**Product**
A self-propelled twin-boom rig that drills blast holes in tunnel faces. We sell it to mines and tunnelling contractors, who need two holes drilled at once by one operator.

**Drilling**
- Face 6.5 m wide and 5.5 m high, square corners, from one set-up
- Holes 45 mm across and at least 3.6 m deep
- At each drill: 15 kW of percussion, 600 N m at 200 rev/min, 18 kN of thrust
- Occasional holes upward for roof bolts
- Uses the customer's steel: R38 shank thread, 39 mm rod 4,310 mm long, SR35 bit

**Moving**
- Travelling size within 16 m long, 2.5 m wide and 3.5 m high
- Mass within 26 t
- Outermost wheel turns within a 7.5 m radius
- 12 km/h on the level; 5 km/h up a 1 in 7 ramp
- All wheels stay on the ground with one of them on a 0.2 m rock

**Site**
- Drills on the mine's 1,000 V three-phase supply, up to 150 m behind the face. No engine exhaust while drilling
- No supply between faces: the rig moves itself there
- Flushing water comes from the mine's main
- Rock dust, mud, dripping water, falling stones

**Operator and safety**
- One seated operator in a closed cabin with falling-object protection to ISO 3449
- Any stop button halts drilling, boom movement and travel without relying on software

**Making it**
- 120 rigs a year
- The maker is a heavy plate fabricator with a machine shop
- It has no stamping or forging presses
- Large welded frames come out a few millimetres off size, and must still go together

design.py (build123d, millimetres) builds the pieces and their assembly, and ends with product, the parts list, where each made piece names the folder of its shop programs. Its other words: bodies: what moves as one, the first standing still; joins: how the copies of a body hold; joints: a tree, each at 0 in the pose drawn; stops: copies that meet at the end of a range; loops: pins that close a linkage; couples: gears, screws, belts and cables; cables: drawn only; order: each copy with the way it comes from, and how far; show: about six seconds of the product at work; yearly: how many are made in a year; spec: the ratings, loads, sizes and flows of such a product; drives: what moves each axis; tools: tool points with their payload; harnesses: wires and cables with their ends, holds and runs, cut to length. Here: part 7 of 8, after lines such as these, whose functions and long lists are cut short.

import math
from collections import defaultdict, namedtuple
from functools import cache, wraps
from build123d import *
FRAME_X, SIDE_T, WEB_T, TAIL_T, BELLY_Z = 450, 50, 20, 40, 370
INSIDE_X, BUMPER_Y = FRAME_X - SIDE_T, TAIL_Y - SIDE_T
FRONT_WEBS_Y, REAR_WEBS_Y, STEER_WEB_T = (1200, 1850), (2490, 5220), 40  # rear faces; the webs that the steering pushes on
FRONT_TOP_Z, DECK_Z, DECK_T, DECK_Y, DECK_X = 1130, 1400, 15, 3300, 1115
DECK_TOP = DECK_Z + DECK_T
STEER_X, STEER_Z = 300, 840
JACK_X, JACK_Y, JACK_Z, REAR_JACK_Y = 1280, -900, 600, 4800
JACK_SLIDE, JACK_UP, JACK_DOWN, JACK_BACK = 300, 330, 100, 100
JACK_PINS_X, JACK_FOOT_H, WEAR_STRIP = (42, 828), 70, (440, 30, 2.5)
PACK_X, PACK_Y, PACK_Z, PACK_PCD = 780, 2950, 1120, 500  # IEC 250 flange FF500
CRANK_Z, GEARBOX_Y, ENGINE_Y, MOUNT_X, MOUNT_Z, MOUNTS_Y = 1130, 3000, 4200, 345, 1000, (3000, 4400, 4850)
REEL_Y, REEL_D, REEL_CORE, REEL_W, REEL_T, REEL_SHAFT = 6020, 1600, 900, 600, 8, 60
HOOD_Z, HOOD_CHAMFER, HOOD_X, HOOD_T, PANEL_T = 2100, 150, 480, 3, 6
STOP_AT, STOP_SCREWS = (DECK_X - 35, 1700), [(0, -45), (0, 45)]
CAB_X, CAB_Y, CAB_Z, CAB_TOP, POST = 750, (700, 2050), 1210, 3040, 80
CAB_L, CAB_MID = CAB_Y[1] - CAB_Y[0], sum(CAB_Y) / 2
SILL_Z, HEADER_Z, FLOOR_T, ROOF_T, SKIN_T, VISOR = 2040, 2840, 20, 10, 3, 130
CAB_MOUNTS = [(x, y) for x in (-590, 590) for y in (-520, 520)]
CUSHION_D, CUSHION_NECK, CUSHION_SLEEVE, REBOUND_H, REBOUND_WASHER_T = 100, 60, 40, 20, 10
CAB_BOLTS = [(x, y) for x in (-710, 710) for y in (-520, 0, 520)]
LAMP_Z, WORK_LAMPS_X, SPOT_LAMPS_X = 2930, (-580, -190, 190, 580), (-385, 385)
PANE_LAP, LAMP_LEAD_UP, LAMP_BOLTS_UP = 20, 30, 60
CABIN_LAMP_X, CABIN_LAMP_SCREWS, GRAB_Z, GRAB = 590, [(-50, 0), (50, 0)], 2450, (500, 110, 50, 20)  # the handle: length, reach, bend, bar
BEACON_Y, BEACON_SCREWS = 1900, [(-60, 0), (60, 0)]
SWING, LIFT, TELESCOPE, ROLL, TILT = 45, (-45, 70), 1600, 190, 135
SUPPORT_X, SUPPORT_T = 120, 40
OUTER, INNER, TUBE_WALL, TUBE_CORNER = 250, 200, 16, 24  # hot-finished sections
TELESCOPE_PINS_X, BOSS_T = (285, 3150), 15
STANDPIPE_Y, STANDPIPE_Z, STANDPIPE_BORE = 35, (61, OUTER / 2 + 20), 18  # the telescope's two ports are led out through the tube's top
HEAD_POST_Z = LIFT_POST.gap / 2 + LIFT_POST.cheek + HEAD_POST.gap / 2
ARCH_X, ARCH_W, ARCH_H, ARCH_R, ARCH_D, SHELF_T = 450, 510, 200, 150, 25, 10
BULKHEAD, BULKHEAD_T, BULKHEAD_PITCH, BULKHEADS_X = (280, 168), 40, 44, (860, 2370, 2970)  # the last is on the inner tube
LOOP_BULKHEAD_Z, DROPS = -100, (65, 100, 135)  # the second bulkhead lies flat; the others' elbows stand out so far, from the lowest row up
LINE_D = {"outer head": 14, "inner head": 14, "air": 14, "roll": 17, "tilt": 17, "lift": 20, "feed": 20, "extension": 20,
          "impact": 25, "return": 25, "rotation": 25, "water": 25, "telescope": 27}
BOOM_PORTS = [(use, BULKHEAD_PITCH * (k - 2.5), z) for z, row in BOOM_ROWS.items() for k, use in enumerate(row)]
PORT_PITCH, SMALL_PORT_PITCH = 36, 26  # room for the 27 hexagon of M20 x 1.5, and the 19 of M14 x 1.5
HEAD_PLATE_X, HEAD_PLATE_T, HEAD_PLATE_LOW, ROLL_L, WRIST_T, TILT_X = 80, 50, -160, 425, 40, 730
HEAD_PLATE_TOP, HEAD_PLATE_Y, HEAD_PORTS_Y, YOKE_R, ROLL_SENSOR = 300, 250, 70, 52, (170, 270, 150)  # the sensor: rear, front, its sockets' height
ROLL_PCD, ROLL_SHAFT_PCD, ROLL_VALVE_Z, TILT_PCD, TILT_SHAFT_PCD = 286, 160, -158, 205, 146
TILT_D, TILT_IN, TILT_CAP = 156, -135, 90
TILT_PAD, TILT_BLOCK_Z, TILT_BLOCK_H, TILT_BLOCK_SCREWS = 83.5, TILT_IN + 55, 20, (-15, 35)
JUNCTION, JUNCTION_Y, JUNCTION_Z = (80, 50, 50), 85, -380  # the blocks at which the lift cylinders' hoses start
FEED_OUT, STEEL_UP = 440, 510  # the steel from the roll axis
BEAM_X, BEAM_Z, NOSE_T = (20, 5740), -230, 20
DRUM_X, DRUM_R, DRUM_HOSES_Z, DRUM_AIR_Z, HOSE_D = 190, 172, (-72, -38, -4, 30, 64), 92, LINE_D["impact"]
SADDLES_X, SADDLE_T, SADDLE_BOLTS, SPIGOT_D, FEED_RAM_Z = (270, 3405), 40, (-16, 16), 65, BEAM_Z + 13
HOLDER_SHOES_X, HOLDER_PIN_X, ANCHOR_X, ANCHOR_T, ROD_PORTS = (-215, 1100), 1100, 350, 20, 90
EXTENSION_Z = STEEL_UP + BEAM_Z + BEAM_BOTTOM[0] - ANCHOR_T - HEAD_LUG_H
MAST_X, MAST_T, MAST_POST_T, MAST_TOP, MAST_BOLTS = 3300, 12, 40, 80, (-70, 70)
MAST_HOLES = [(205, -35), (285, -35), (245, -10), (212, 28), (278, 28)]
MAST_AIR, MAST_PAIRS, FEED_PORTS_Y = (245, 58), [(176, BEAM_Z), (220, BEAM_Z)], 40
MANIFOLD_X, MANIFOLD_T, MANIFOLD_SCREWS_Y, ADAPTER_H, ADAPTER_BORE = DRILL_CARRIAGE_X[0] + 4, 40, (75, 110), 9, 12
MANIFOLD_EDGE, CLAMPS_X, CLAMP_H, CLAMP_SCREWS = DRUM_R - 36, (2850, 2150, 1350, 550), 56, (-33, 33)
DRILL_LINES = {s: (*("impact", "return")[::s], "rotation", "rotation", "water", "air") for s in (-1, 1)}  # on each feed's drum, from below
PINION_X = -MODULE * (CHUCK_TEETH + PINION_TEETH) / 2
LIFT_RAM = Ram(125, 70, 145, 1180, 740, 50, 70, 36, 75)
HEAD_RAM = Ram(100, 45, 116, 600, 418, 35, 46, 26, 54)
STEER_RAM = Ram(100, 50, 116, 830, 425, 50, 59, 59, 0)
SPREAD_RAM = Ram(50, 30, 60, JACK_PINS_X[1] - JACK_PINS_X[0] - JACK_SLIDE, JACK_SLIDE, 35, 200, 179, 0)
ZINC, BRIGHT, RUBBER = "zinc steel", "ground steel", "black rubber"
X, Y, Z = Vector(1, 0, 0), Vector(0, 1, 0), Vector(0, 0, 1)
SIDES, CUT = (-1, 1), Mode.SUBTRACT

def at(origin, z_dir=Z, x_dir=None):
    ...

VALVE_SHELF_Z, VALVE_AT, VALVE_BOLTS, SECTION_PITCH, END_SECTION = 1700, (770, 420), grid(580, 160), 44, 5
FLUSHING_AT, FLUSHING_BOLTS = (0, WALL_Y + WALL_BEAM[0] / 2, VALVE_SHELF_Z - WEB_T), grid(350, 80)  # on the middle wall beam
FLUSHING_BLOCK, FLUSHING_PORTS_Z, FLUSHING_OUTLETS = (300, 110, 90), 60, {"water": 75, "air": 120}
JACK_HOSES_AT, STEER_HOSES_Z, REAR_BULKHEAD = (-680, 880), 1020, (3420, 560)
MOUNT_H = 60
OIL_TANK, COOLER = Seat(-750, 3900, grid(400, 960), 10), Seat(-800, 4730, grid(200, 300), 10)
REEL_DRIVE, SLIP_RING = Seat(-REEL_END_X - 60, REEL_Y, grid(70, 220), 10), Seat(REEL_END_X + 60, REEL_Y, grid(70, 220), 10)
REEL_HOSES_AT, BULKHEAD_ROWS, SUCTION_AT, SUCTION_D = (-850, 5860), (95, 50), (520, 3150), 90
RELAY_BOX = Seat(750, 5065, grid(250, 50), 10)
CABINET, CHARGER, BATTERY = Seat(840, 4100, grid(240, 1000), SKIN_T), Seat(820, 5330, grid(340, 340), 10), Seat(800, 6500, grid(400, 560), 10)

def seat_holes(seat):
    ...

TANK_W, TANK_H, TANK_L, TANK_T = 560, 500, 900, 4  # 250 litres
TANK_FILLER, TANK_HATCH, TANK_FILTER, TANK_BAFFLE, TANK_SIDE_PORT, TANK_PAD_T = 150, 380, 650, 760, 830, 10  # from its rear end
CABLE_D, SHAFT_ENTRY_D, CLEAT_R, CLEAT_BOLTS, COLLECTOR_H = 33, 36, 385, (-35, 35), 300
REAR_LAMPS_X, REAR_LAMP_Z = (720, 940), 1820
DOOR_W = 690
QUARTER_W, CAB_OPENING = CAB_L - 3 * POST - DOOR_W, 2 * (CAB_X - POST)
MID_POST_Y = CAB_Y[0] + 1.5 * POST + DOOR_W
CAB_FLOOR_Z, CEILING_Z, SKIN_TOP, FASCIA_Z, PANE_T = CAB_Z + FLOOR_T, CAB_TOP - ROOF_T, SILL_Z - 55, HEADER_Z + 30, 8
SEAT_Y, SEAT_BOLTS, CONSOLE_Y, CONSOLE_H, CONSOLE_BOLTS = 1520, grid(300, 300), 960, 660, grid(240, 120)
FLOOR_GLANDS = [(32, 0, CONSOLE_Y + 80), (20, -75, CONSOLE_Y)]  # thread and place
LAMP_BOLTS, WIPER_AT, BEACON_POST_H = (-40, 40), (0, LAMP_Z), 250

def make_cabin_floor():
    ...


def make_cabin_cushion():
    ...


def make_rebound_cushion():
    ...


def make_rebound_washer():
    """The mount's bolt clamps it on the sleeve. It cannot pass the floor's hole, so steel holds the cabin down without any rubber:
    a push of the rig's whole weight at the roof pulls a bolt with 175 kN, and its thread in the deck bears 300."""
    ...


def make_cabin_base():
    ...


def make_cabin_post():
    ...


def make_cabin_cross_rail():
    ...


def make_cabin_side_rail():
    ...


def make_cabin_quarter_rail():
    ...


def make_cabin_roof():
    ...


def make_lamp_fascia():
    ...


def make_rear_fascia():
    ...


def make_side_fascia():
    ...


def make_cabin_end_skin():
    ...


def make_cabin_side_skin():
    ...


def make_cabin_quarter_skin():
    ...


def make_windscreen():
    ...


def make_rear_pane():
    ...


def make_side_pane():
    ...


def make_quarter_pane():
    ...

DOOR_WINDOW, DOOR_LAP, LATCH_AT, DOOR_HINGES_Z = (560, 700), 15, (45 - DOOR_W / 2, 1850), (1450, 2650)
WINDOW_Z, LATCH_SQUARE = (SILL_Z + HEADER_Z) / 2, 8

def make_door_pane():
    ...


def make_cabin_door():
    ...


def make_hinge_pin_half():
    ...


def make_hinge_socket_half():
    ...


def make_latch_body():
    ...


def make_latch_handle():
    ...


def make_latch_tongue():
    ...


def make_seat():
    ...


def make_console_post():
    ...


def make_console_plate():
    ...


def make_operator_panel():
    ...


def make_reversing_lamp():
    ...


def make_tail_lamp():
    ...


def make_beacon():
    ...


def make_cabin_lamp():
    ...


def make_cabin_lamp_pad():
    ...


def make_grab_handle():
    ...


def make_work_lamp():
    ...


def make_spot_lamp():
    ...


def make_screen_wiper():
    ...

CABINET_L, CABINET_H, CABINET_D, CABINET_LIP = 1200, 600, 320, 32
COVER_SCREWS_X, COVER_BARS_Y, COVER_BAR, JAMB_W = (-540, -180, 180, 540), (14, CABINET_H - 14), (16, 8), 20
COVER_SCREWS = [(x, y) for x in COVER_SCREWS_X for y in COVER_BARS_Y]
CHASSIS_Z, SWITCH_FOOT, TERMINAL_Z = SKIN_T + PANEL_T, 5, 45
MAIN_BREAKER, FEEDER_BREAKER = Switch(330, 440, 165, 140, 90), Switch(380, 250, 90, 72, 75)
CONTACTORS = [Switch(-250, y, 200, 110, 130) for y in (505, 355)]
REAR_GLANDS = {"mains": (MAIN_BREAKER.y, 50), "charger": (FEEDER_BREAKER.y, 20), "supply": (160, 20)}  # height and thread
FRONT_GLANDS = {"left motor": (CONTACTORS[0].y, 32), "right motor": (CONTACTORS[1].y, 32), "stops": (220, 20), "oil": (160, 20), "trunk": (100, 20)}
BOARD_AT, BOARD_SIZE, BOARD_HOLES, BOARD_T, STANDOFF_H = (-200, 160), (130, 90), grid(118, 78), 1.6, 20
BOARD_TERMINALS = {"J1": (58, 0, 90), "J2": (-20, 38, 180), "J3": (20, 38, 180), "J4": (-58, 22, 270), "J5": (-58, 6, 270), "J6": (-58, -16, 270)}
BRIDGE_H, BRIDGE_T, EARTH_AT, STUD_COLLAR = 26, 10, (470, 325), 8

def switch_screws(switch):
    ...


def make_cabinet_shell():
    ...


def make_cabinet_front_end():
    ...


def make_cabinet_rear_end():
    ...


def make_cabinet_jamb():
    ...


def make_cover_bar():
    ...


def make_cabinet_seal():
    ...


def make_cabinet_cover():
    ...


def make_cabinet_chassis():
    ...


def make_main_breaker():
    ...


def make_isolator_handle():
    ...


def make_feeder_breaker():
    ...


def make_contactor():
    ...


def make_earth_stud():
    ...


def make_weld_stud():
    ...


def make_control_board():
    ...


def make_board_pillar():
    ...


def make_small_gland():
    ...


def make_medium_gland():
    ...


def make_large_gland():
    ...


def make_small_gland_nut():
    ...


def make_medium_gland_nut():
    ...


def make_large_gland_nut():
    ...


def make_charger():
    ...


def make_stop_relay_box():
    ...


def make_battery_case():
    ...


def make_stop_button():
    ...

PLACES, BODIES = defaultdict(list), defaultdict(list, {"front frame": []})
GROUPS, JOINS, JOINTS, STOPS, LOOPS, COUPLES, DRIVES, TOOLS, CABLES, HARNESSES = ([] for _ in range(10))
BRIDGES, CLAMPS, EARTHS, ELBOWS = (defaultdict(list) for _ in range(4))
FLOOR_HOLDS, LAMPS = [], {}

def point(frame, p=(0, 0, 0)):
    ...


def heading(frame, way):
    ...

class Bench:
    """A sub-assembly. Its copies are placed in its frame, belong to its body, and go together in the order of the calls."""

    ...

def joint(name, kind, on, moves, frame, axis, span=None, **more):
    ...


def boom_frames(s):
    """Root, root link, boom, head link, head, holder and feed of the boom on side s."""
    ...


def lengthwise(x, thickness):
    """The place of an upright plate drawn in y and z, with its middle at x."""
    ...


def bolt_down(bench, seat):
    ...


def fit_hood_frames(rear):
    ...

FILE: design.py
def fit_cabin(rig):
    cab, post_x = Bench("cabin", rig.body), CAB_X - POST / 2
    posts_y, rails_z = (CAB_Y[0] + POST / 2, MID_POST_Y, CAB_Y[1] - POST / 2), (SILL_Z - POST / 2, HEADER_Z + POST / 2)
    floor = cab.put(make_cabin_base, Pos(0, CAB_MID, CAB_FLOOR_Z))
    posts = {s: [cab.put(make_cabin_post, at((s * post_x, y, CAB_FLOOR_Z + WEB_T), Z, Y * s), Z * 50, weld=floor) for y in posts_y] for s in SIDES}
    cab.bridges("post", posts[1][0], [(CAB_X - POST, posts_y[0], WINDOW_Z)], -X, Z)
    glazing = []
    for k, out, glass, fascia in ((0, -Y, make_windscreen, make_lamp_fascia), (2, Y, make_rear_pane, make_rear_fascia)):
        pair, face = [posts[s][k] for s in SIDES], Y * posts_y[k] + out * (POST / 2)
        rails = [cab.put(make_cabin_cross_rail, at((-CAB_OPENING / 2, posts_y[k], z), X, X.cross(out)), out * 100, weld=pair) for z in rails_z]
        for maker in (make_cabin_end_skin, fascia):
            cab.put(maker, at(face, out, Z.cross(out)), out * 50, weld=pair)
        glazing.append((glass, face, out, pair + rails))
    header, lamp_seats = glazing[0][-1][-1], [Vector(s * CABIN_LAMP_X, posts_y[0], HEADER_Z - ROOF_T) for s in SIDES]
    for seat in lamp_seats:
        cab.put(make_cabin_lamp_pad, Pos(seat), -Y * 100, weld=header)
    cab.bridges("header", header, [(s * 250, CAB_Y[0] + POST, HEADER_Z + POST / 2) for s in SIDES], Y, X)
    cab.put(make_grab_handle, at((POST - CAB_X, posts_y[2], GRAB_Z), Y, Z), Y * 100, weld=posts[-1][2])
    for s in SIDES:
        out = X * s
        for k, rail, sheet, glass in ((0, make_cabin_side_rail, make_cabin_side_skin, make_side_pane),
                                      (1, make_cabin_quarter_rail, make_cabin_quarter_skin, make_quarter_pane)):
            pair, face, doorway = posts[s][k:k + 2], Vector(s * CAB_X, (posts_y[k] + posts_y[k + 1]) / 2), (s, k) == (-1, 0)
            rails = [cab.put(rail, at((s * post_x, posts_y[k] + POST / 2, z), Y, -Z * s), out * 100, weld=pair) for z in rails_z[doorway:]]
            if not doorway:
                cab.put(sheet, at(face, out, Y * s), out * 50, weld=pair)
                glazing.append((glass, face, out, pair + rails))
        cab.put(make_side_fascia, lengthwise(s * (CAB_X + PANEL_T / 2), PANEL_T), out * 50, weld=posts[s])
    roof, lamps_x = Bench("roof", rig.body), sorted((*WORK_LAMPS_X, *SPOT_LAMPS_X, WIPER_AT[0]))
    ceiling = roof.put(make_cabin_roof, Pos(0, 0, CEILING_Z), weld=posts[-1] + posts[1])
    roof.bridges("roof", ceiling, [((a + b) / 2, CAB_Y[0] + 100, CEILING_Z) for a, b in zip(lamps_x, lamps_x[1:])], -Z, X)
    roof.bridges("beacon", ceiling, [(0, y, CEILING_Z) for y in (BEACON_Y - 250, CAB_Y[0] + 350)], -Z, Y)
    cab.take(roof, Z * 80)

    door_y, skin_x = (posts_y[0] + posts_y[1]) / 2, -CAB_X - 1 - PANEL_T
    knuckle, latch_at = Vector(-CAB_X - 14, door_y + DOOR_W / 2 + DOOR_LAP + 20), at((skin_x, door_y + LATCH_AT[0], LATCH_AT[1]), -X, Y)
    leaf = cab.put(make_cabin_door, at((skin_x, door_y, 0), X, Y), -X * 50, "door")
    for z in DOOR_HINGES_Z:
        halves = cab.unit(Pos(knuckle + Z * z), -X * 50, (make_hinge_pin_half, cab.body), (make_hinge_socket_half, "door"))
        JOINS.extend([half, other, "weld"] for half, other in zip(halves, (posts[-1][1], leaf)))
    latch = cab.on("door latch", latch_at)
    detent = latch.unit(Location(), Z * 100, (make_latch_body, "door"), (make_latch_handle, latch.body))
    behind, through_window = PANEL_T + 1 + POST + 0.2, [-Z * 300, X * 150, -Y * 500, -X * 750]
    latch.put(make_latch_tongue, Pos(0, 0, -behind - PANEL_T), through_window)
    latch.bolts(6, 30, [(0, 0, -behind - PANEL_T)], -Z, "Screw", then=through_window)
    joint("door", "hinge", cab.body, "door", Pos(knuckle + Z * DOOR_HINGES_Z[0]), -Z, (0, 180), after={"door latch": 90})
    joint("door latch", "hinge", "door", latch.body, latch_at, Z, holds_by=detent)

    for seat in lamp_seats:
        cab.put(make_cabin_lamp, at(seat, -Z, X), -Y * 100)
        cab.screws(5, 10, [seat + Vector(x, y, -4) for x, y in CABIN_LAMP_SCREWS], -Z)
    cab.put(make_beacon, Pos(0, BEACON_Y, CAB_TOP), Z * 30)
    cab.screws(6, 10, [(x, BEACON_Y + y, CAB_TOP + 4) for x, y in BEACON_SCREWS], Z)
    for glass, face, out, frame in glazing:
        cab.put(glass, at(face + Z * WINDOW_Z, out, Z.cross(out)), out * 200, glue=frame)
    cab.put(make_door_pane, at((skin_x, door_y, WINDOW_Z), -X, Y), -X * 50, "door", glue=leaf)
    for maker, places, amps in ((make_work_lamp, WORK_LAMPS_X, 2.5), (make_spot_lamp, SPOT_LAMPS_X, 1), (make_screen_wiper, WIPER_AT[:1], 1.3)):
        for x in places:
            LAMPS[x] = cab.put(maker, at((x, CAB_Y[0] - PANEL_T, LAMP_Z), -Y, X), -Y * 150), amps
            cab.screws(6, 10, [(x + dx, CAB_Y[0] - PANEL_T - 4, LAMP_Z + LAMP_BOLTS_UP) for dx in LAMP_BOLTS], -Y)

    station = Bench("operator's station", rig.body)
    desk = Vector(0, CONSOLE_Y, CAB_FLOOR_Z + CONSOLE_H)
    column = station.put(make_console_post, Pos(0, CONSOLE_Y, CAB_FLOOR_Z), Z * 50, weld=station.put(make_cabin_floor, Pos(0, CAB_MID, CAB_Z)))
    station.put(make_console_plate, Pos(desk), Z * 50, weld=column)
    station.bridges("front trunk", column, [(0, CONSOLE_Y + POST / 2, 1500)], Y, Z)
    station.bridges("bus", column, [(-POST / 2, CONSOLE_Y, 1500)], -X, Z)
    FLOOR_HOLDS.extend(fit_gland(station, size, (x, y, CAB_FLOOR_Z), Z, nut=False) for size, x, y in FLOOR_GLANDS)
    station.put(make_seat, Pos(0, SEAT_Y, CAB_FLOOR_Z), Z * 50)
    station.bolts(10, 30, [(x, SEAT_Y + y, CAB_FLOOR_Z + 10) for x, y in SEAT_BOLTS], Z)
    station.put(make_operator_panel, Pos(desk + Z * PANEL_T), Z * 50)
    station.bolts(8, 20, [desk + Vector(p) for p in CONSOLE_BOLTS], -Z)
    mounts = [Vector(x, CAB_MID + y, CAB_Z - MOUNT_H) for x, y in CAB_MOUNTS]
    rig.step([rig.copy(make_cabin_cushion.piece, Pos(p)) for p in mounts], Z * 30)
    rig.take(station, Z * 100)
    rig.step([rig.copy(make_rebound_cushion.piece, Pos(p.X, p.Y, CAB_FLOOR_Z)) for p in mounts], Z * 30)
    rig.washers(make_rebound_washer, [(p.X, p.Y, CAB_FLOOR_Z + REBOUND_H) for p in mounts], Z)
    rig.bolts(24, 130, [(p.X, p.Y, CAB_FLOOR_Z + REBOUND_H + REBOUND_WASHER_T) for p in mounts], Z)
    rig.take(cab, Z * 1300)
    rig.bolts(16, 40, [(x, CAB_MID + y, CAB_Z) for x, y in CAB_BOLTS], -Z)


# ---------------------------------------------------------------- Wiring
# 1,000 V, three phases, 111 A: trailing cable, slip rings, main breaker; from there each pump motor (53 A) through its contactor,
#   and the charger's transformer (5 A) through the feeder breaker.
# 24 V from the charger (60 A) and the batteries (63 A fuse) goes to the stop relay box on 25 mm2, which bears 73 A; all loads together draw 44.
# Always live (+24V): the control board (2 A, 5 A fuse), which switches the contactor coils (0.5 A each) and reads the oil switch; the operator
#   panel with lamps, beacon and wiper (15 A, 20 A fuse); and the box's CAN module (4 A, 7.5 A fuse), which switches the tail, brake and
#   reversing lamps and reads the reel's limit switch.
# Behind the box's two relays (DRIVE): the diesel's control unit and the gearbox's valves (15 A, 20 A fuse); and, looped through the panel,
#   both valve banks with the booms' sensors, and the flushing valves (8 A, 10 A fuse).
# The stop loop FUSED - STOP - SAFE passes the two buttons on the hoods and the one on the panel in series, and feeds the coils of both
#   contactors and both relays. Any button stops the pump motors and the diesel, drops the gearbox to neutral, centres every valve and
#   lets the springs apply the brakes, without any processor.
# CAN runs from the control board through the operator panel to both valve banks and the flushing valves. Each bank reads its boom: the
#   stroke sensors of the four tripod cylinders, the roll and feed angle sensors, and its own flow meters, which count the strokes of telescope,
#   extension and feed from their end stops. From these the controller keeps the feed parallel.
# The batteries crank the diesel through a 300 A fuse and take its alternator's 80 A. A second CAN pair brings it throttle and gear
#   from the operator panel, through the stop relay box.
# The earth core reaches the cabinet's stud; frame and cover have wires of their own, motors and transformer their cables' cores.

def end(copy, by, frame, p, out, row=None, **more):
    return {"on": copy, "by": by, "at": point(frame, p), "out": heading(frame, out), **({"row": heading(frame, row)} if row else {}), **more}


def tie(name, d):
    """The ties on a row of bridges, for a bundle of diameter d."""
    return [{"tie": copy, "at": top + up * (d / 2), "along": along} for copy, top, up, along in BRIDGES[name]]


def free_length(start, points, stop):
    """The length of a smooth curve from one end or hold to the next."""
    places, ways = [start["at"], *points, stop["at"]], []
    for k, station in ((0, start), (-1, stop)):
        toward = places[1 if k == 0 else -2] - places[k]
        ways.append(station.get("out") or station["along"] * math.copysign(1, station["along"].dot(toward)))
        places[k] = places[k] + ways[-1] * PLUG_L.get(station.get("by", "").partition(" ")[0], 0)
    return 5 * round(Edge.make_spline(places, [ways[0], -ways[1]]).length / 5)


def harness(name, after, runs, cables=(), wires=()):
    """runs: lists of ends and holds, with points between them; cables: (kind, d, end, end, cores); wires: (net, end, pin, end, pin, size, amps)."""
    ends, holds, laid = {}, {}, []

    def label(station):
        table, word = (holds, "hold") if "along" in station else (ends, "end")
        known = next((key for key, other in table.items() if other is station), f"{word}{len(table) + 1}")
        table[known] = station
        return known

    for run in runs:
        via, last, points = [label(run[0])], run[0], []
        for item in run[1:]:
            if isinstance(item, dict):
                via += [free_length(last, points, item), *points, label(item)]
                last, points = item, []
            elif not isinstance(item, str):
                points.append(Vector(item))
        laid.append({"via": via, "cover": run[-1]} if isinstance(run[-1], str) else via)
    HARNESSES.append({
        "name": name, "after": after, "runs": laid, "holds": holds,
        "cables": [{"kind": kind, "d": d, "from": label(a), "to": label(b), **({"cores": cores} if cores else {})} for kind, d, a, b, cores in cables],
        "wires": [[net, f"{label(a)}.{i}", f"{label(b)}.{k}", size, amps] for net, a, i, b, k, size, amps in wires],
        "ends": {key: {word: value for word, value in e.items() if word != "at" or "board" not in e} for key, e in ends.items()}})


def cable(name, after, kind, d, cores, *run):
    harness(name, after, [run], [(kind, d, run[0], run[-1], cores)])


def cores_of(*nets):
    return [[net, str(k), str(k), colour, amps] for k, (net, colour, amps) in enumerate(nets, 1)]


def phases(amps, prefix=""):
    return cores_of(*((f"{prefix}L{k}", colour, amps) for k, colour in enumerate(("brown", "black", "grey"), 1)), ("PE", "green-yellow", 0))


def direct(amps, *more, plus="+24V"):
    return cores_of((plus, "red", amps), ("GND", "black", amps), *more)


CAN, PLUG_L, WORLD = (("CANH", "white", 0.05), ("CANL", "blue", 0.05)), {"M12": 40, "M23": 64, "Deutsch": 30, "ring": 11}, Location()
ENGINE_CABLE, ENGINE_CAN = "2x4 + 2x0.5 flex cable, twisted pair", (("J1939_H", "yellow 0.5 mm2", 0.05), ("J1939_L", "green 0.5 mm2", 0.05))
SUPPLY_D, SUPPLY_AMPS, CHARGER_AMPS = 20.4, 44, 60

GLANDS = {20: (make_small_gland, make_small_gland_nut), 32: (make_medium_gland, make_medium_gland_nut), 50: (make_large_gland, make_large_gland_nut)}


def fit_gland(bench, size, p, out, nut=True):
    body = bench.put(GLANDS[size][0], at(p, out), out * 30)
    if nut:
        bench.put(GLANDS[size][1], at(Vector(p) - out * SKIN_T, -out), [-out * 35, Z * 400])
    return {"by": body, "at": point(bench.frame, Vector(p) + out * (size / 2)), "along": heading(bench.frame, out)}


def earth_point(bench, name, base, p, up, out, way):
    """A stud for one end of the earth wire of that name."""
    stud = bench.put(make_weld_stud, at(p, up), way, weld=base)
    EARTHS[name].append(end(stud, "ring M8", bench.frame, Vector(p) + up * STUD_COLLAR, out, up))


def earth_wire(name, after, mm2, *run):
    harness(f"{name} earth", after, [run], wires=[("PE", run[0], 1, run[-1], 1, f"{mm2} mm2 green-yellow", 0)])


def fit_cabinet(rear):
    """The cabinet with its switchgear and board, wired inside. Gives the glands, and the terminals that the cables reach."""
    frame = at((CABINET.x - CABINET_D / 2, CABINET.y, DECK_TOP), X, Y)
    box, glands, ends = Bench("cabinet", rear.body, frame), {}, {}
    shell = box.put(make_cabinet_shell, at(X * (CABINET_L / 2), -X, Z))
    back = box.put(make_cabinet_chassis, Pos(0, 0, SKIN_T), X * CABINET_L, weld=shell)
    walls = [box.put(make_cabinet_front_end, at(X * (-CABINET_L / 2), -X, Z), -X * 30, weld=shell),
             box.put(make_cabinet_rear_end, at(X * (CABINET_L / 2 + SKIN_T), -X, Z), X * 30, weld=shell)]
    for s, wall, y in zip(SIDES, walls, COVER_BARS_Y):
        box.put(make_cabinet_jamb, Pos(s * (CABINET_L - JAMB_W) / 2, CABINET_H / 2, CABINET_D - SKIN_T), Z * 30, weld=wall)
        box.put(make_cover_bar, Pos(0, y, CABINET_D), Z * 30, weld=shell)
    earth_point(box, "cover", back, (300, 95, CHASSIS_Z), Z, -X, Z * 350)
    earth_point(box, "frame", walls[1], (CABINET_L / 2 + SKIN_T, 130, 260), X, -Y, X * 30)
    box.put(make_cabinet_seal, Pos(0, CABINET_H / 2, CABINET_D), Z * 30, glue=shell)
    for s, table in zip(SIDES, (FRONT_GLANDS, REAR_GLANDS)):
        for name, (height, size) in table.items():
            glands[name] = fit_gland(box, size, (s * (CABINET_L / 2 + SKIN_T), height, CHASSIS_Z + TERMINAL_Z), X * s)
    chassis, units = box.on(box.body, frame * Pos(0, 0, CHASSIS_Z)), {}
    for maker, switch in ((make_main_breaker, MAIN_BREAKER), (make_feeder_breaker, FEEDER_BREAKER), *((make_contactor, c) for c in CONTACTORS)):
        units[switch] = chassis.put(maker, Pos(switch.x, switch.y), [Z * 150, -Y * 30, Z * 200])
        chassis.bolts(5, 10, [(x, y, SWITCH_FOOT) for x, y in switch_screws(switch)], Z, "Screw", then=[Z * 200, -Y * 30, Z * 150])
    stud = chassis.put(make_earth_stud, Pos(*EARTH_AT), Z * 350)
    level = box.on(box.body, chassis.frame * Pos(*BOARD_AT, STANDOFF_H))
    level.step([level.copy(make_board_pillar.piece, Pos(x, y, -STANDOFF_H)) for x, y in BOARD_HOLES], Z * 350)
    board = level.put(make_control_board, way=Z * 350)
    last = level.bolts(3, 8, [(x, y, BOARD_T) for x, y in BOARD_HOLES], Z, "Screw", then=[Z * 320])[0]
    for ref, (x, y, turn) in BOARD_TERMINALS.items():
        mouth = level.frame * Pos(x, y, 6) * Rot(0, 0, turn)
        ends[ref] = {"board": board, "ref": ref, "at": point(mouth, -Y * 10), "out": heading(mouth, -Y)}

    def terminals(switch, s, z=TERMINAL_Z):
        return end(units[switch], "ferrule", chassis.frame, (switch.x + s * switch.length / 2, switch.y, z), X * s, Y, pitch=switch.width / 4)

    def inside(*p):
        return point(chassis.frame, p)

    for side, contactor, z, ref in zip(("left", "right"), CONTACTORS, (75, 45), ("J2", "J3")):
        cable(f"{side} contactor feed", last, "4x16 cable 1000 V", 20, phases(53), terminals(MAIN_BREAKER, -1, z), terminals(contactor, 1))
        x, net = BOARD_AT[0] + BOARD_TERMINALS[ref][0], f"COIL_{side[0].upper()}"
        coil = end(units[contactor], "ferrule", chassis.frame, (x, contactor.y - 35, contactor.depth), Z, X, pitch=8)
        harness(f"{side} coil", last, [[ends[ref], inside(x, 255, 80), inside(x, 280, 170), coil]],
                wires=[("SAFE", ends[ref], 1, coil, 1, "0.75 mm2 red", 0.5), (net, ends[ref], 2, coil, 2, "0.75 mm2 blue", 0.5)])
        ends[f"{side} motor"] = terminals(contactor, -1)
    cable("feeder", last, "4x6 cable 1000 V", 13, phases(5), terminals(MAIN_BREAKER, -1, 18), inside(110, 350, 25), inside(200, 255, 40),
          terminals(FEEDER_BREAKER, -1))
    bond = [end(units[MAIN_BREAKER], "ferrule", chassis.frame, (EARTH_AT[0] - 90, MAIN_BREAKER.y - MAIN_BREAKER.width / 2, 12), -Y),
            end(stud, "ring M8", chassis.frame, (*EARTH_AT, 10), -X, Z)]
    earth_wire("cabinet", last, 25, *bond)
    rear.take(box, Z * 700)
    rear.bolts(12, 25, [(x, y, DECK_TOP + SKIN_T) for x, y in seat_holes(CABINET)], Z, then=[Z * 32, X * 400])
    return box, glands, {**ends, "mains": terminals(MAIN_BREAKER, 1), "charger": terminals(FEEDER_BREAKER, 1)}


def wire_rear_frame(rear, glands, ends):
    """The cables between the cabinet and the units of the rear frame. Gives the relay box's outlet for the cabin."""
    stops = []
    for maker, seat, way in ((make_stop_relay_box, RELAY_BOX, [Z * 30, -Y * 150, Z * 750]), (make_charger, CHARGER, Z * 750), (make_battery_case, BATTERY, Z * 750)):
        rear.put(maker, Pos(seat.x, seat.y, DECK_TOP), way)
        bolt_down(rear, seat)
    for s in SIDES:
        post = rear.on(rear.body, at((s * STOP_AT[0], DECK_Y, STOP_AT[1]), -Y, X))
        button = post.put(make_stop_button, way=Z * 30)
        last = post.screws(5, 10, [(x, y, 4) for x, y in STOP_SCREWS], Z)[0]
        stops.append([end(button, "lead", post.frame, (0, up * 36, 26), Y * up) for up in SIDES])

    def charger(x, s, z):
        return end("Charger-1", "lead", Pos(CHARGER.x, CHARGER.y, DECK_TOP), (x, s * 190, z), Y * s)

    def relays(p, out):
        return end("Stop relay box-1", "lead", Pos(RELAY_BOX.x, RELAY_BOX.y, DECK_TOP), p, out)

    def leaving(name, inner=None):
        return ends[inner or name], glands[name]

    cable("mains", last, "4x50 cable 1000 V", 32, phases(111), *leaving("mains"), (620, 5060, 1700), *tie("mains", 32),
          end("Slip ring case-1", "lead", WORLD, (SLIP_RING.x, REEL_Y - 85, 1620), -Y))
    cable("left pump motor", last, "4x16 cable 1000 V", 20, phases(53, "M1_"), *leaving("left motor"), (680, 3300, 1920), *tie("left motor", 20),
          end("Pump motor-1", "lead", WORLD, (-FRAME_X, PACK_Y, PACK_Z + 610), X))
    cable("right pump motor", last, "4x16 cable 1000 V", 20, phases(53, "M2_"), *leaving("right motor"),
          end("Pump motor-2", "lead", WORLD, (FRAME_X + 60, PACK_Y + 110, PACK_Z + 610), Y))
    cable("transformer", last, "4x2.5 cable 1000 V", 10, phases(5, "T_"), *leaving("charger"), charger(-40, -1, 250))
    cable("relay box supply", last, "2x25 cable", SUPPLY_D, direct(SUPPLY_AMPS), charger(120, -1, 80), relays((100, -22, 80), X))
    cable("board supply", last, "4x1.5 cable", 10, direct(2, ("SAFE", "green", 0.2), ("GND", "blue", 0.2)), *leaving("supply", "J1"), relays((0, -45, 160), -Y))
    cable("battery", last, "2x25 cable", SUPPLY_D, direct(CHARGER_AMPS), charger(80, 1, 80), *tie("battery", SUPPLY_D),
          end("Battery case-1", "lead", WORLD, (BATTERY.x + 80, BATTERY.y - 260, DECK_TOP + 80), -Y))
    cable("starter", last, "2x50 cable", 26.6, direct(80), end("Battery case-1", "lead", WORLD, (BATTERY.x, BATTERY.y - 260, DECK_TOP + 80), -Y),
          *tie("starter", 26.6), (375, 5100, 1490), end("Diesel engine-1", "lead", WORLD, (250, ENGINE_Y + 730, 1365), Z))
    cable("engine", last, ENGINE_CABLE, 11.5, direct(15, *ENGINE_CAN, plus="DRIVE"), relays((-100, -30, 150), -X), (520, 4990, 1565), (330, 4880, 1500),
          end("Diesel engine-1", "lead", WORLD, (250, ENGINE_Y + 660, 1365), Z))
    cable("gearbox valves", last, "2x1.5 cable", 10, direct(3, plus="DRIVE"), end("Diesel engine-1", "lead", WORLD, (0, ENGINE_Y + 100, 1450), -Y),
          end("Gearbox-1", "lead", WORLD, (0, GEARBOX_Y + 600, CRANK_Z + 220), Y))
    cable("oil switch", last, "2x0.75 cable", 10, cores_of(("OIL", "brown", 0.01), ("GND", "black", 0.01)), *leaving("oil", "J5"),
          (660, 3300, 1640), *tie("oil", 10), (-680, 3330, 1900), (-740, 3480, 1975),
          end("Return filter-1", "lead", WORLD, (OIL_TANK.x, OIL_TANK.y + TANK_L / 2 - TANK_FILTER - 60, 1980), -Y))
    cable("right stop button", last, "2x1.5 cable", 10, cores_of(("FUSED", "brown", 1), ("STOP", "blue", 1)), *leaving("stops", "J4"),
          (860, 3310, 1560), (1020, 3274, 1560), stops[1][0])
    cable("left stop button", last, "2x1.5 cable", 10, cores_of(("LINK", "brown", 1), ("STOP", "blue", 1)), stops[1][1], *tie("stop", 10), stops[0][1])
    return relays((-80, -45, 50), -Y)


def wire_tail(rear):
    """Tail, brake and reversing lamps on both hood ends, and the reel's limit switch, from one plug on the stop relay box."""
    def past_reel(s):
        return [(s * 375, BUMPER_Y - 32, z) for z in (1460, 1290)]

    keyed = "each branch reaches only its own socket"
    plug = end("Stop relay box-1", "M23 16", Pos(RELAY_BOX.x, RELAY_BOX.y, DECK_TOP), (100, 20, 155), X, Y)
    switch = end("Reel limit switch-1", "Deutsch 3", Pos(SLIP_RING.x, REEL_Y, DECK_TOP), (0, 0, COLLECTOR_H + 70), Z, X, keyed=keyed)
    rail, (left, right) = tie("tail", 11), (tie(f"rear lamps {s}", 9) for s in SIDES)
    loads = [(switch, [("CABLE_OUT", "green", 0.01), ("CABLE_END", "blue", 0.01), ("GND", "black", 0.02)])]
    crossing = [hold | {"after": "@rear frame"} for hold in tie("bumper", 8)]  # tied before the reel goes in
    runs = [[plug, (980, 5090, 1720), (920, 5085, 1930), rail[0], (540, 5170, 2040), *rail[1:], (560, 6700, 2000), (640, BUMPER_Y - 60, 1830), *right,
             *past_reel(1), *crossing, *past_reel(-1)[::-1], *left[::-1], "sleeve"], [rail[2], switch]]
    for s, ties in zip(SIDES, (left, right)):
        for x, maker, cores in zip(REAR_LAMPS_X, (make_reversing_lamp, make_tail_lamp),
                                   ([("REVERSE", "white", 1.5), ("GND", "black", 1.5)], [("TAIL", "brown", 0.1), ("BRAKE", "red", 0.4), ("GND", "black", 0.5)])):
            lamp = rear.put(maker, at((s * x, BUMPER_Y, REAR_LAMP_Z), Y, -X), Y * 50)
            last = rear.screws(6, 10, [(s * x + dx, BUMPER_Y + 4, REAR_LAMP_Z + LAMP_BOLTS_UP) for dx in LAMP_BOLTS], Y)[0]
            loads.append((end(lamp, f"Deutsch {len(cores)}", WORLD, (s * x, BUMPER_Y, REAR_LAMP_Z + LAMP_LEAD_UP), -Y, X, keyed=keyed), cores))
            runs.append([ties[0], (s * (x - 60), BUMPER_Y - 85, REAR_LAMP_Z), loads[-1][0]])
    pins = [(lead, k, *core) for lead, cores in loads for k, core in enumerate(cores, 1)]
    harness("tail", last, runs, wires=[(net, plug, n, lead, k, f"1 mm2 {colour}", amps) for n, (lead, k, net, colour, amps) in enumerate(pins, 1)])


def wire_cabin(rig, outlet, board_end, gland):
    """The trunk across the steering hinge, the valve banks' bus and the lamps."""
    def socket(x, pins):
        return end("Operator panel-1", f"M23 {pins}", WORLD, (x, CONSOLE_Y + 30, CAB_FLOOR_Z + CONSOLE_H + PANEL_T), -Z, X, fitted_in_place=True)

    def bank(s, z):
        return end(f"Valve bank-{(3 + s) // 2}", "M23 8", WORLD, (s * (VALVE_AT[0] - 270), VALVE_AT[1] + 35, VALVE_SHELF_Z + z), -X * s, Y,
                   keyed="male in, female out")

    power, signal, trunk = socket(190, 6), socket(260, 9), tie("rear trunk", 19) + tie("front trunk", 19)
    harness("trunk", "@operator's station",
            [[outlet, *tie("deck", 12), (560, 3300, 1435), trunk[0]], [board_end, gland, (600, 3300, 1470), trunk[0]],
             [trunk[0], trunk[1], (330, 2520, 1270), trunk[2], (0, 2300, 1175), trunk[3], (0, 1400, 1160), (0, 1110, 1148), FLOOR_HOLDS[0], trunk[4]],
             [trunk[4], power], [trunk[4], (150, 1060, 1640), signal]],
            [("2x4 + 1x1.5 + 2x0.5 flex cable, twisted pair", 12, outlet, power,
              cores_of(("+24V", "red", 15), ("GND", "black", 23), ("DRIVE", "orange 1.5 mm2", 8), *ENGINE_CAN)),
             ("4x0.75 screened flex cable, twisted pairs", 10, board_end, signal, cores_of(("STOP", "brown", 1), ("SAFE", "green", 1), *CAN))])
    bus = "4x1.5 screened cable, twisted pairs"
    cable("left valve bank", "@operator's station", bus, 10, direct(8, *CAN, plus="DRIVE"), socket(-220, 8), tie("bus", 10)[2], FLOOR_HOLDS[1], (-75, 890, 1150),
          tie("bus", 10)[1], (-220, 560, 1190), tie("bus", 10)[0], (-320, 460, 1700), bank(-1, 100))
    cable("right valve bank", "@operator's station", bus, 10, direct(4.5, *CAN, plus="DRIVE"), bank(-1, 45), (0, 400, 1700), bank(1, 45))
    cable("flushing valves", "@operator's station", bus, 10, direct(1, *CAN, plus="DRIVE"), bank(1, 100),
          end("Flushing valves-1", "M23 8", Pos(FLUSHING_AT), (FLUSHING_BLOCK[0] / 2, 25, FLUSHING_PORTS_Z), X, Y, keyed="male in, female out"))

    roof, plug, runs, leads = tie("roof", 12), socket(330, 19), [], []
    for k, (x, (copy, amps)) in enumerate(sorted(LAMPS.items())):
        lead = end(copy, "Deutsch 2", WORLD, (x, CAB_Y[0] - PANEL_T, LAMP_Z + LAMP_LEAD_UP), Y, X, keyed="each branch reaches only its own socket")
        runs.append([lead, roof[min(k, len(roof) - 1)]])
        leads += [(f"OUT{k + 1}", plug, 2 * k + 1, lead, 1, "1 mm2 red", amps), ("GND", plug, 2 * k + 2, lead, 2, "1 mm2 black", amps)]
    inward = [[end(f"Cabin lamp-{k}", "lead", WORLD, Vector(s * CABIN_LAMP_X, CAB_Y[0] + POST / 2, HEADER_Z - 25) + out * 35, out) for out in (Y, -X * s)]
              for k, s in enumerate(SIDES, 1)]
    beacon = end("Beacon-1", "Deutsch 2", WORLD, (0, BEACON_Y, CAB_TOP), -Z, X, keyed="each branch reaches only its own socket")
    runs += [[beacon, *tie("beacon", 5), roof[3]], [inward[0][0], (-CABIN_LAMP_X - 20, 850, 2900), roof[0]]]
    for k, (lead, amps) in enumerate(((beacon, 0.4), (inward[0][0], 0.4)), len(LAMPS)):
        leads += [(f"OUT{k + 1}", plug, 2 * k + 1, lead, 1, "1 mm2 red", amps), ("GND", plug, 2 * k + 2, lead, 2, "1 mm2 black", amps)]
    cable("second cabin lamp", "Screen wiper-1", "2x1 cable", 6.5, direct(0.2, plus=f"OUT{k + 1}"), inward[0][1], *tie("header", 6.5), inward[1][1])
    harness("lamps and wiper", "Screen wiper-1", runs + [[*roof, (620, 820, 2900), *tie("post", 12), (630, 830, 2020), (480, 920, 1760), plug, "sleeve"]],
            wires=leads)


def wire_boom(side, s):
    """The sensors' bus: over the root, along the outer tube and in a loop under the telescope to the roll unit, which passes it on."""
    root, _, boom, _, head, _, _ = boom_frames(s)
    k, (rear, front), height = (3 + s) // 2, [HEAD_PLATE_X + HEAD_PLATE_T + x for x in ROLL_SENSOR[:2]], ROLL_SENSOR[2]

    def sensor_cable(name, *run, after=f"@{side} boom"):
        cable(name, after, "4x0.5 screened robot cable, twisted pairs", 7, direct(0.4, *CAN, plus="DRIVE"), *run)

    def socket(copy, frame, p, out):
        return end(copy, "M12 5", frame, p, out, keyed="all sockets carry the same bus")

    def bank(x):
        return socket(f"Valve bank-{k}", WORLD, (x, VALVE_AT[1] + 55, VALVE_SHELF_Z + 130), Z)

    wall, bulkhead, *tube, slider, neck = tie(f"{side} sensor", 7)
    sensor_cable(f"{side} boom bus", bank(s * (VALVE_AT[0] - 255)), (s * 440, 330, 2070), wall, (s * 300, -200, 1820), (s * 330, -560, 1650), *tube,
                 *(point(boom, (x, -s * y, z)) for x, y, z in ((2260, 160, -650), (2580, 160, -1290), (2860, 160, -650))), slider,
                 point(boom, (3180, -s * 150, 70)), neck, point(head, (-220, -s * 210, -600)), bulkhead, point(head, (260, -s * 185, -60)),
                 point(head, (rear + 70, -s * 160, 100)), socket(f"Roll housing-{k}", head, (front - 25, -s * 35, height), -Y * s))
    sensor_cable(f"{side} feed sensor", socket(f"Roll housing-{k}", head, (rear + 25, -s * 35, height), -Y * s), point(head, (230, -s * 190, 160)),
                 *tie(f"{side} tilt sensor", 7), *(point(head, (x, -s * y, z)) for x, y, z in ((250, 230, -220), (480, 280, -400), (700, 370, -130))),
                 socket(f"Tilt encoder-{k}", head, (TILT_X, s * (TILT_IN - 70), 0), -Y * s))
    for n, y, top in zip((2 * k - 1, 2 * k), SIDES, tie(f"{side} head sensors", 7)):
        sensor_cable(f"lift sensor {n}", bank(s * VALVE_AT[0] + y * 220) | {"after": f"@{side} boom"},
                     point(root, (-330, y * 260, 290)), point(root, (-130, y * 260, 260)), *tie(f"{side} lift sensor {y}", 7),
                     point(root, (20, y * 290, -215)), point(root, (200, y * 330, -150)),
                     socket(f"Lift barrel-{n}", PLACES["Lift barrel"][n - 1], (110, 0, LIFT_RAM.tube / 2), Z), after=f"Lift barrel-{n}")
        flank = Vector(0, -y, -1).normalized()
        sensor_cable(f"head sensor {n}", socket(f"Roll housing-{k}", head, (rear + 25, y * 18, height + 14), Z), top, point(head, (-90, y * 70, 445)),
                     socket(f"Head barrel-{n}", PLACES["Head barrel"][n - 1], X * 80 + flank * (HEAD_RAM.tube / 2), (flank - X * 0.7).normalized()))


def fit_electrics(rig):
    rear = rig.on("rear frame")
    box, glands, ends = fit_cabinet(rear)
    fit_hood_frames(rear)
    outlet = wire_rear_frame(rear, glands, ends)
    wire_tail(rear)
    fit_cabin(rig)
    wire_cabin(rig, outlet, ends["J6"], glands["trunk"])
    front = rear.on(rear.body, box.frame * Pos(0, 0, CABINET_D + COVER_BAR[1]))
    cover = Bench("cabinet cover", rear.body, front.frame)
    earth_point(cover, "cover", cover.put(make_cabinet_cover), (300, 95, 0), -Z, -X, -Z * 30)
    cover.put(make_isolator_handle, Pos(MAIN_BREAKER.x, MAIN_BREAKER.y, SKIN_T), Z * 30)
    cover.put(make_medium_gland_nut, at(MAIN_BREAKER[:2], -Z), -Z * 30)
    front.take(cover, [Z * 30, Y * 750])
    front.screws(6, 10, [(x, y, SKIN_T) for x, y in COVER_SCREWS], Z)
    earth_wire("cover", "@cabinet", 6, EARTHS["cover"][0], point(box.frame, (60, 95, CABINET_D / 2)), EARTHS["cover"][1])
    earth_wire("frame", "@cabinet", 25, *EARTHS["frame"])


# ---------------------------------------------------------------- Hoses
# Each cylinder and motor has its own pair from the nearest valve bank or bulkhead, laid as a harness.

HOSE, PILOT_HOSE_D, WRAP = "black hydraulic hose", 14, "#4c4c53 plastic"
# The hose is EN 857 2SC, which may bend to 75 (DN6), 90 (DN10), 130 (DN12), 170 (DN16) and 200 (DN19)
FERRULE_L, BEND_R, HEAD_LOOP_LEAN = 60, 220, 0.3  # a crimped end; the bends that are laid; the head's loop hangs inboard
TELESCOPE_SLACK, HEAD_SLACK = TELESCOPE + 380, 680  # the boom's lines hang in two loops: one pays out the telescope's stroke, the other the head's tilt and swing
# One spool serves both lines of one actuator. The sections count outboard from the bank's middle; the two end ones are the lift cylinders'
VALVE_SECTIONS = {"outer head": -4, "feed": -3, "roll": -2, "rotation": -1, "telescope": 0, "tilt": 1, "impact": 2, "return": 2, "extension": 3, "inner head": 4}

# The spiral-wrapped loops that hang from each feed's mast to its boom's head: one for the drill, one for the feed's two cylinders
DRILL_LOOP = {-1: [(-520, -5860, 1280), (-370, -5860, 980), (-220, -5850, 660), (-160, -5770, 370), (-190, -5570, 140), (-290, -5320, 120),
                   (-400, -5150, 310), (-440, -5020, 560), (-400, -4850, 800), (-400, -4620, 1010)],
              1: [(520, -5710, 1290), (440, -5720, 970), (360, -5700, 580), (315, -5600, 270), (315, -5390, 100), (335, -5150, 140),
                  (350, -5010, 370), (350, -4940, 650), (360, -4810, 900), (400, -4590, 1060)]}
FEED_LOOP = {-1: [(-640, -5810, 1200), (-610, -5820, 750), (-660, -5760, 400), (-660, -5580, 160), (-550, -5330, 60), (-320, -5200, 100),
                  (-140, -5150, 370), (-150, -4990, 700), (-270, -4670, 1010)],
             1: [(640, -5670, 1200), (620, -5690, 810), (680, -5660, 430), (690, -5500, 160), (640, -5260, 50), (570, -5030, 130),
                 (570, -4890, 400), (590, -4770, 760), (560, -4560, 1050)]}


def hose(d, *stations, finish=RUBBER):
    """A line through stations (body, point), or (body, point, way) where a fitting or a wheel sets its way."""
    points = [Vector(station[1]) for station in stations]
    ways = [after - before for before, after in zip(points[:1] + points, points[1:] + points[-1:])]
    CABLES.append({"d": d, "finish": finish, "through": [[body, p, (given[0] if given else way).normalized()]
                                                         for (body, _, *given), p, way in zip(stations, points, ways)]})


def stations_on(body, frame):
    return lambda p, *way: (body, point(frame, p), *(heading(frame, w) for w in way))


def ports(copy, frame, p, out, row, pitch=SMALL_PORT_PITCH):
    return end(copy, "fitting", frame, p, out, row, pitch=pitch)


def rim(copy, place, p, out, d):
    """A hose's end, seated on the rim of a bore."""
    return end(copy, "fitting", place, Vector(p) + Y * (d / 2), out, pins={"1": point(place, p)})


def quarter_bend(start, way, toward, radius):
    """Stations (point, way) of a right-angled bend."""
    return [(start + way * (radius * math.sin(a)) + toward * (radius * (1 - math.cos(a))), way * math.cos(a) + toward * math.sin(a))
            for a in (0, math.pi / 4, math.pi / 2)]


def u_loop(d, a, b, slack):
    """A hose that hangs in a U between two fittings which point down; it is longer than their distance by the slack."""
    (first, p, down), (second, q, _) = a, b
    across = q - p - down * (q - p).dot(down)
    radius, onward = across.length / 2, across.normalized()
    fall = quarter_bend((p + q - across + down * ((q - p).length + slack - math.pi * radius)) / 2, down, onward, radius)
    rise = quarter_bend(fall[-1][0], onward, -down, radius)
    hose(d, a, *[(first, *station) for station in fall[:-1]], *[(second, *station) for station in rise], (second, q, -down))


def pairs(source, *targets, d=PILOT_HOSE_D):
    return [(HOSE, d, source, target, None) for target in targets for _ in "AB"]


def hose_pair(name, after, *run, d=PILOT_HOSE_D):
    harness(f"{name} hoses", after, [run], pairs(run[0], run[-1], d=d))


def hanging_loop(points, bodies, starts, finishes, wrap_d):
    """Hoses side by side along a loop, in a spiral wrap that begins at its second point. Each leg hangs from one of the two bodies."""
    half = (len(points) + 1) // 2
    axis = Edge.make_spline([Vector(p) for p in points])
    places = [axis.param_at_point(Vector(p)) for p in points]

    def round_axis(u, radius, turn):
        way = axis % u
        across = (X - way * way.X).normalized()
        return axis @ u + (across * math.cos(turn) + way.cross(across) * math.sin(turn)) * radius

    for k, (start, (d, finish)) in enumerate(zip(starts, finishes)):
        hose(d, *start, *[(bodies[i >= half], round_axis(u, wrap_d / 2 - d, 2 * math.pi * k / len(starts)), axis % u) for i, u in enumerate(places)], finish)
    hose(wrap_d, *[(bodies[i >= half], axis @ u, axis % u) for i, u in enumerate(places) if i], finish=WRAP)
    for body, first, last in zip(bodies, (places[1], places[half]), (places[half - 1], 1)):
        steps = round((last - first) * axis.length / 14)  # the wrap's open seam, 70 to a turn
        hose(10, *[(body, round_axis(first + (last - first) * i / steps, wrap_d / 2, 0.4 * math.pi * i)) for i in range(steps + 1)])


def hose_feed(side, s):
    _, _, _, _, head, _, feed = boom_frames(s)
    k, after = (3 + s) // 2, f"@{side} boom"
    on_head, on_beam, on_barrel, on_drill = (stations_on(f"{side} {body}", frame)
                                             for body, frame in (("head", head), ("beam", feed), ("feed barrel", feed), ("drill", feed)))

    def finishes(*uses):
        return [(LINE_D[use], on_head((HEAD_PLATE_X + BULKHEAD_T, -s * y, HEAD_PLATE_LOW - z), -X))
                for wanted in dict.fromkeys(uses) for use, y, z in BOOM_PORTS if use == wanted]

    air = quarter_bend(Vector(MAST_X + FERRULE_L, -s * MAST_AIR[0], MAST_AIR[1]), X, Vector(0, -s, -4).normalized(), 120)
    starts = [*([outlet] for outlet in ELBOWS[f"{side} drill loop"]), [on_beam(air[0][0] - X * FERRULE_L, X), *(on_beam(*station) for station in air)]]
    hanging_loop(DRILL_LOOP[s], (f"{side} beam", f"{side} head"), starts, finishes(*DRILL_LINES[s]), 112)
    hanging_loop(FEED_LOOP[s], (f"{side} beam", f"{side} head"), [[outlet] for outlet in ELBOWS[f"{side} feed loop"]], finishes("feed", "extension"), 76)
    for (y, z), groove, (d, _) in zip((*MAST_HOLES, MAST_AIR), (*DRUM_HOSES_Z, DRUM_AIR_Z), finishes(*DRILL_LINES[s])):
        hose(d, on_beam((MAST_X, -s * y, z), -X), on_beam((MAST_X - 700, -s * (DRUM_R + 8), groove), -X),
             *[on_barrel((DRUM_X - DRUM_R * math.sin(a), -s * DRUM_R * math.cos(a), groove), Vector(-math.cos(a), s * math.sin(a)))
               for a in (math.pi * i / 4 for i in range(5))], on_drill((MANIFOLD_X, s * DRUM_R, groove), X))

    x, z = MANIFOLD_X + MANIFOLD_T / 2, sum(DRUM_HOSES_Z[2:4]) / 2
    hose_pair(f"{side} rotation", after, *(end(copy, "fitting", feed, (x, s * y, z), Y * (s * out), Z, pitch=DRUM_HOSES_Z[3] - DRUM_HOSES_Z[2])
                                           for copy, y, out in ((f"Hose manifold-{k}", MANIFOLD_EDGE, -1), (f"Rotation motor-{k}", PINION_X + 52, 1))), d=20)

    sources = [ports(f"Hose mast-{k}", feed, (MAST_X - MAST_POST_T / 2, -s * y, z), -X, Z, BULKHEAD_PITCH) for y, z in MAST_PAIRS]
    targets = [ports(f"Rod port block-{k}", feed, (BEAM_X[0], -s * FEED_PORTS_Y, FEED_RAM_Z), -X, Z, PORT_PITCH),
               ports(f"Extension rod-{k}", feed, (ANCHOR_X - ROD_PORTS, 0, EXTENSION_Z - STEEL_UP), -X, Y, PORT_PITCH) | {"after": after}]
    clamps = CLAMPS[side]
    harness(f"{side} feed and extension hoses", clamps[-1]["by"],
            [*([a, clamps[0]] for a in sources), [*clamps, "ties"],
             [clamps[-1], point(feed, (-10, -s * 230, BEAM_Z + 10)), point(feed, (-135, -s * 140, FEED_RAM_Z)), targets[0]],
             [clamps[-1], point(feed, (200, -s * 165, BEAM_Z - 35)), point(feed, (85, -s * 95, BEAM_Z - 135)), targets[1]]],
            pairs(sources[0], targets[0], d=LINE_D["feed"]) + pairs(sources[1], targets[1], d=LINE_D["extension"]))


def hose_boom(side, s):
    """Twenty-two lines leave each valve bank: four for the lift cylinders, two for the telescope, and sixteen that run to the head with water and air."""
    root, _, boom, _, head, _, _ = boom_frames(s)
    k, after, front = (3 + s) // 2, f"@{side} boom", HEAD_PLATE_X + HEAD_PLATE_T
    on_frame, on_root, on_head = stations_on("front frame", WORLD), stations_on("front frame", root), stations_on(f"{side} head", head)
    on_boom, on_inner = stations_on(f"{side} boom", boom), stations_on(f"{side} inner boom", boom)

    def section(x, line):
        return Vector(s * VALVE_AT[0] + x * SECTION_PITCH, VALVE_AT[1] + line * BULKHEAD_PITCH / 2, VALVE_SHELF_Z + 130)

    for i, (use, y, z) in enumerate(BOOM_PORTS):
        line, d = SIDES[i % 2], LINE_D[use]
        row = 38 * VALVE_SECTIONS.get(use, -END_SECTION)
        if use in VALVE_SECTIONS:
            outlet = section(s * VALVE_SECTIONS[use], line)
            source = [on_frame(outlet, Z), *(on_frame(*station) for station in quarter_bend(outlet + Z * FERRULE_L, Z, -Y, BEND_R + 15 * line))]
        else:
            outlet = Vector(FLUSHING_AT) + Vector(s * FLUSHING_OUTLETS[use], -FLUSHING_BLOCK[1] / 2, FLUSHING_PORTS_Z)
            source = [on_frame(outlet, -Y), on_frame(outlet + Vector(s * 150, -420, 150))]
        drop, radius = Vector(BULKHEADS_X[1] + y, -s * (OUTER / 2 + z), LOOP_BULKHEAD_Z), BEND_R + 0.6 * (y - BOOM_PORTS[0][1])
        bend = quarter_bend(drop + Vector(-radius, 0, BULKHEAD_T + FERRULE_L + radius), X, -Z, radius)
        hose(d, *source, on_boom((ARCH_X, s * row, OUTER / 2 + 140 + 15 * line - 0.001 * row ** 2), X),
             *[on_boom((BULKHEADS_X[0] + x, s * y, OUTER / 2 + z), X) for x in (0, BULKHEAD_T + FERRULE_L)],
             *[on_boom(*station) for station in bend], on_boom(drop, -Z))
        u_loop(d, on_boom(drop, -Z), ELBOWS[f"{side} telescope loop"][i], TELESCOPE_SLACK)
        u_loop(d, ELBOWS[f"{side} head loop"][i], ELBOWS[f"{side} head"][i], HEAD_SLACK)
        if use.endswith("head"):  # on round the roll unit to the ports in the head plate
            hand, wide = math.copysign(1, y), abs(y) > 2 * BULKHEAD_PITCH
            hose(d, on_head((HEAD_PLATE_X + BULKHEAD_T, y, HEAD_PLATE_LOW - z), X), on_head((front + 150, hand * (165 + 18 * wide), 10), Z),
                 on_head((front, hand * (HEAD_PORTS_Y + (wide - 0.5) * SMALL_PORT_PITCH), HEAD_POST_Z), -X))

    for n, (line, name) in enumerate(zip(SIDES, "AB"), 2 * k - 1):
        mouth = rim(f"Telescope barrel-{k}", boom, (TELESCOPE_PINS_X[0], line * STANDPIPE_Y, STANDPIPE_Z[1]), Z, STANDPIPE_BORE)
        cable(f"{side} telescope hose {name}", after, HOSE, LINE_D["telescope"], None,
              end(f"Valve bank-{k}", "fitting", WORLD, section(VALVE_SECTIONS["telescope"], line), Z),
              point(root, (-20, line * STANDPIPE_Y, 580)), mouth | {"drawn": f"Standpipe-{n}"})
    for n, y in enumerate(SIDES, 2 * k - 1):
        lift, tip = (ports(f"{name} barrel-{n}", PLACES[f"{name} barrel"][n - 1], (x, -y * ram.tube / 2, 0), Vector(-1, -y).normalized(), Z, pitch)
                     for name, ram, x, pitch in (("Lift", LIFT_RAM, 330, PORT_PITCH), ("Head", HEAD_RAM, 230, SMALL_PORT_PITCH)))
        foot = Vector(-SUPPORT_X, y * JUNCTION_Y, JUNCTION_Z)
        hose_pair(f"lift cylinder {n}", after, ports(f"Junction block-{n}", root, foot + X * JUNCTION[2], X, Y, PORT_PITCH),
                  point(root, (250, y * 70, -610)), lift, d=LINE_D["lift"])
        hose_pair(f"head cylinder {n}", after, ports(f"Head plate-{k}", head, (HEAD_PLATE_X, y * HEAD_PORTS_Y, HEAD_POST_Z), -X, Y),
                  point(head, (-185, y * 60, 390)), tip, d=LINE_D["inner head"])
        for line in SIDES:
            inlet, lane = foot + Vector(JUNCTION[2] / 2, line * PORT_PITCH / 2, JUNCTION[1] / 2), y * 215 + line * 12
            hose(LINE_D["lift"], on_frame(section(END_SECTION * y, line), Z), on_root((-170, lane, 290), X), on_root((-80, lane, 130), -Z),
                 on_root((-80, lane, -110), -Z), on_root(inlet, -Z))
    for use, depth, x in (("roll", 50, 185), ("tilt", 94, 255)):  # the tilt unit's oil goes on through the roll shaft
        hose_pair(f"{side} {use} supply", after,
                  ports(f"Hose bulkhead-{4 * k - 3}", head, (HEAD_PLATE_X + BULKHEAD_T, 0, HEAD_PLATE_LOW - depth), X, Y, BULKHEAD_PITCH),
                  point(head, (front + x - 70, 0, HEAD_PLATE_LOW - depth - 45)), ports(f"Roll housing-{k}", head, (front + x, 0, ROLL_VALVE_Z), -Z, Y, PORT_PITCH),
                  d=LINE_D[use])
    hose_pair(f"{side} tilt", after, ports(f"Roll shaft-{k}", head, (front + ROLL_L + 8, 0, 0), X, Y),
              *(point(head, (x, s * y, z)) for x, y, z in ((625, 10, 70), (660, 10, 175), (712, -65, 196))),
              ports(f"Tilt port block-{k}", head, (TILT_X, -s * 115, TILT_PAD + TILT_BLOCK_H), Z, X))
    hose_feed(side, s)

def hose_carrier():
    for k, (s, side) in enumerate(zip(SIDES, ("left", "right")), 1):
        bank = ports(f"Valve bank-{k}", WORLD, (s * 560, VALVE_AT[1] + 70, VALVE_SHELF_Z + 108), Y, X)
        steering = ports(f"Steering barrel-{k}", WORLD, (s * STEER_X, 1480, STEER_Z + STEER_RAM.tube / 2), Z, X)
        spread = end(f"Spread barrel-{k}", "lead", WORLD, (s * JACK_PINS_X[0], JACK_Y + SPREAD_RAM.pin, JACK_Z), Y, Z, pitch=PILOT_HOSE_D, fitted_in_place=True)
        jack = ports(f"Jack barrel-{2 * k - 1}", WORLD, (s * JACK_X, JACK_Y + 75, 950), Y, Z)
        (fork, nose), (outside,) = tie(f"{side} front hoses", 40), tie(f"{side} jack hoses", 26)
        harness(f"{side} steering and jack hoses", "Valve bank-2",
                [[bank, (s * 470, 630, 1640), (s * 370, 620, 1300), fork, (s * 360, 350, 840), nose, "ties"],
                 [fork, (s * 330, 800, 880), (s * STEER_X, FRONT_WEBS_Y[0], STEER_HOSES_Z), steering], [nose, (s * 180, -560, 700), spread],
                 [nose, (s * 330, -570, JACK_HOSES_AT[1]), (s * 425, *JACK_HOSES_AT), outside, (s * 1060, -700, 870), jack]],
                pairs(bank, steering, spread, jack))
        hose_pair(f"{side} rear jack", "Valve bank-2",
                  ports(f"Rear bulkhead-{k}", WORLD, Vector(s * (FRAME_X + BULKHEAD_ROWS[1]), *REAR_BULKHEAD) + Z * 22, Y, Z, BULKHEAD_PITCH),
                  *tie(f"{side} rear hoses", 26), ports(f"Jack barrel-{2 * k}", WORLD, (s * (FRAME_X + JACK_BACK), REAR_JACK_Y - 75, 900), -Y, X))
    hose_pair("reel", "@reel", ports("Rear bulkhead-1", WORLD, Vector(-FRAME_X - BULKHEAD_ROWS[0], *REAR_BULKHEAD) + Z * 66, Y, Z, BULKHEAD_PITCH),
              *tie("reel hoses", 26), (-760, 5700, 1150), (*REEL_HOSES_AT, DECK_Z),
              ports("Reel motor-1", WORLD, (REEL_DRIVE.x - 45, REEL_HOSES_AT[1], DECK_TOP + 180), -X, Y))
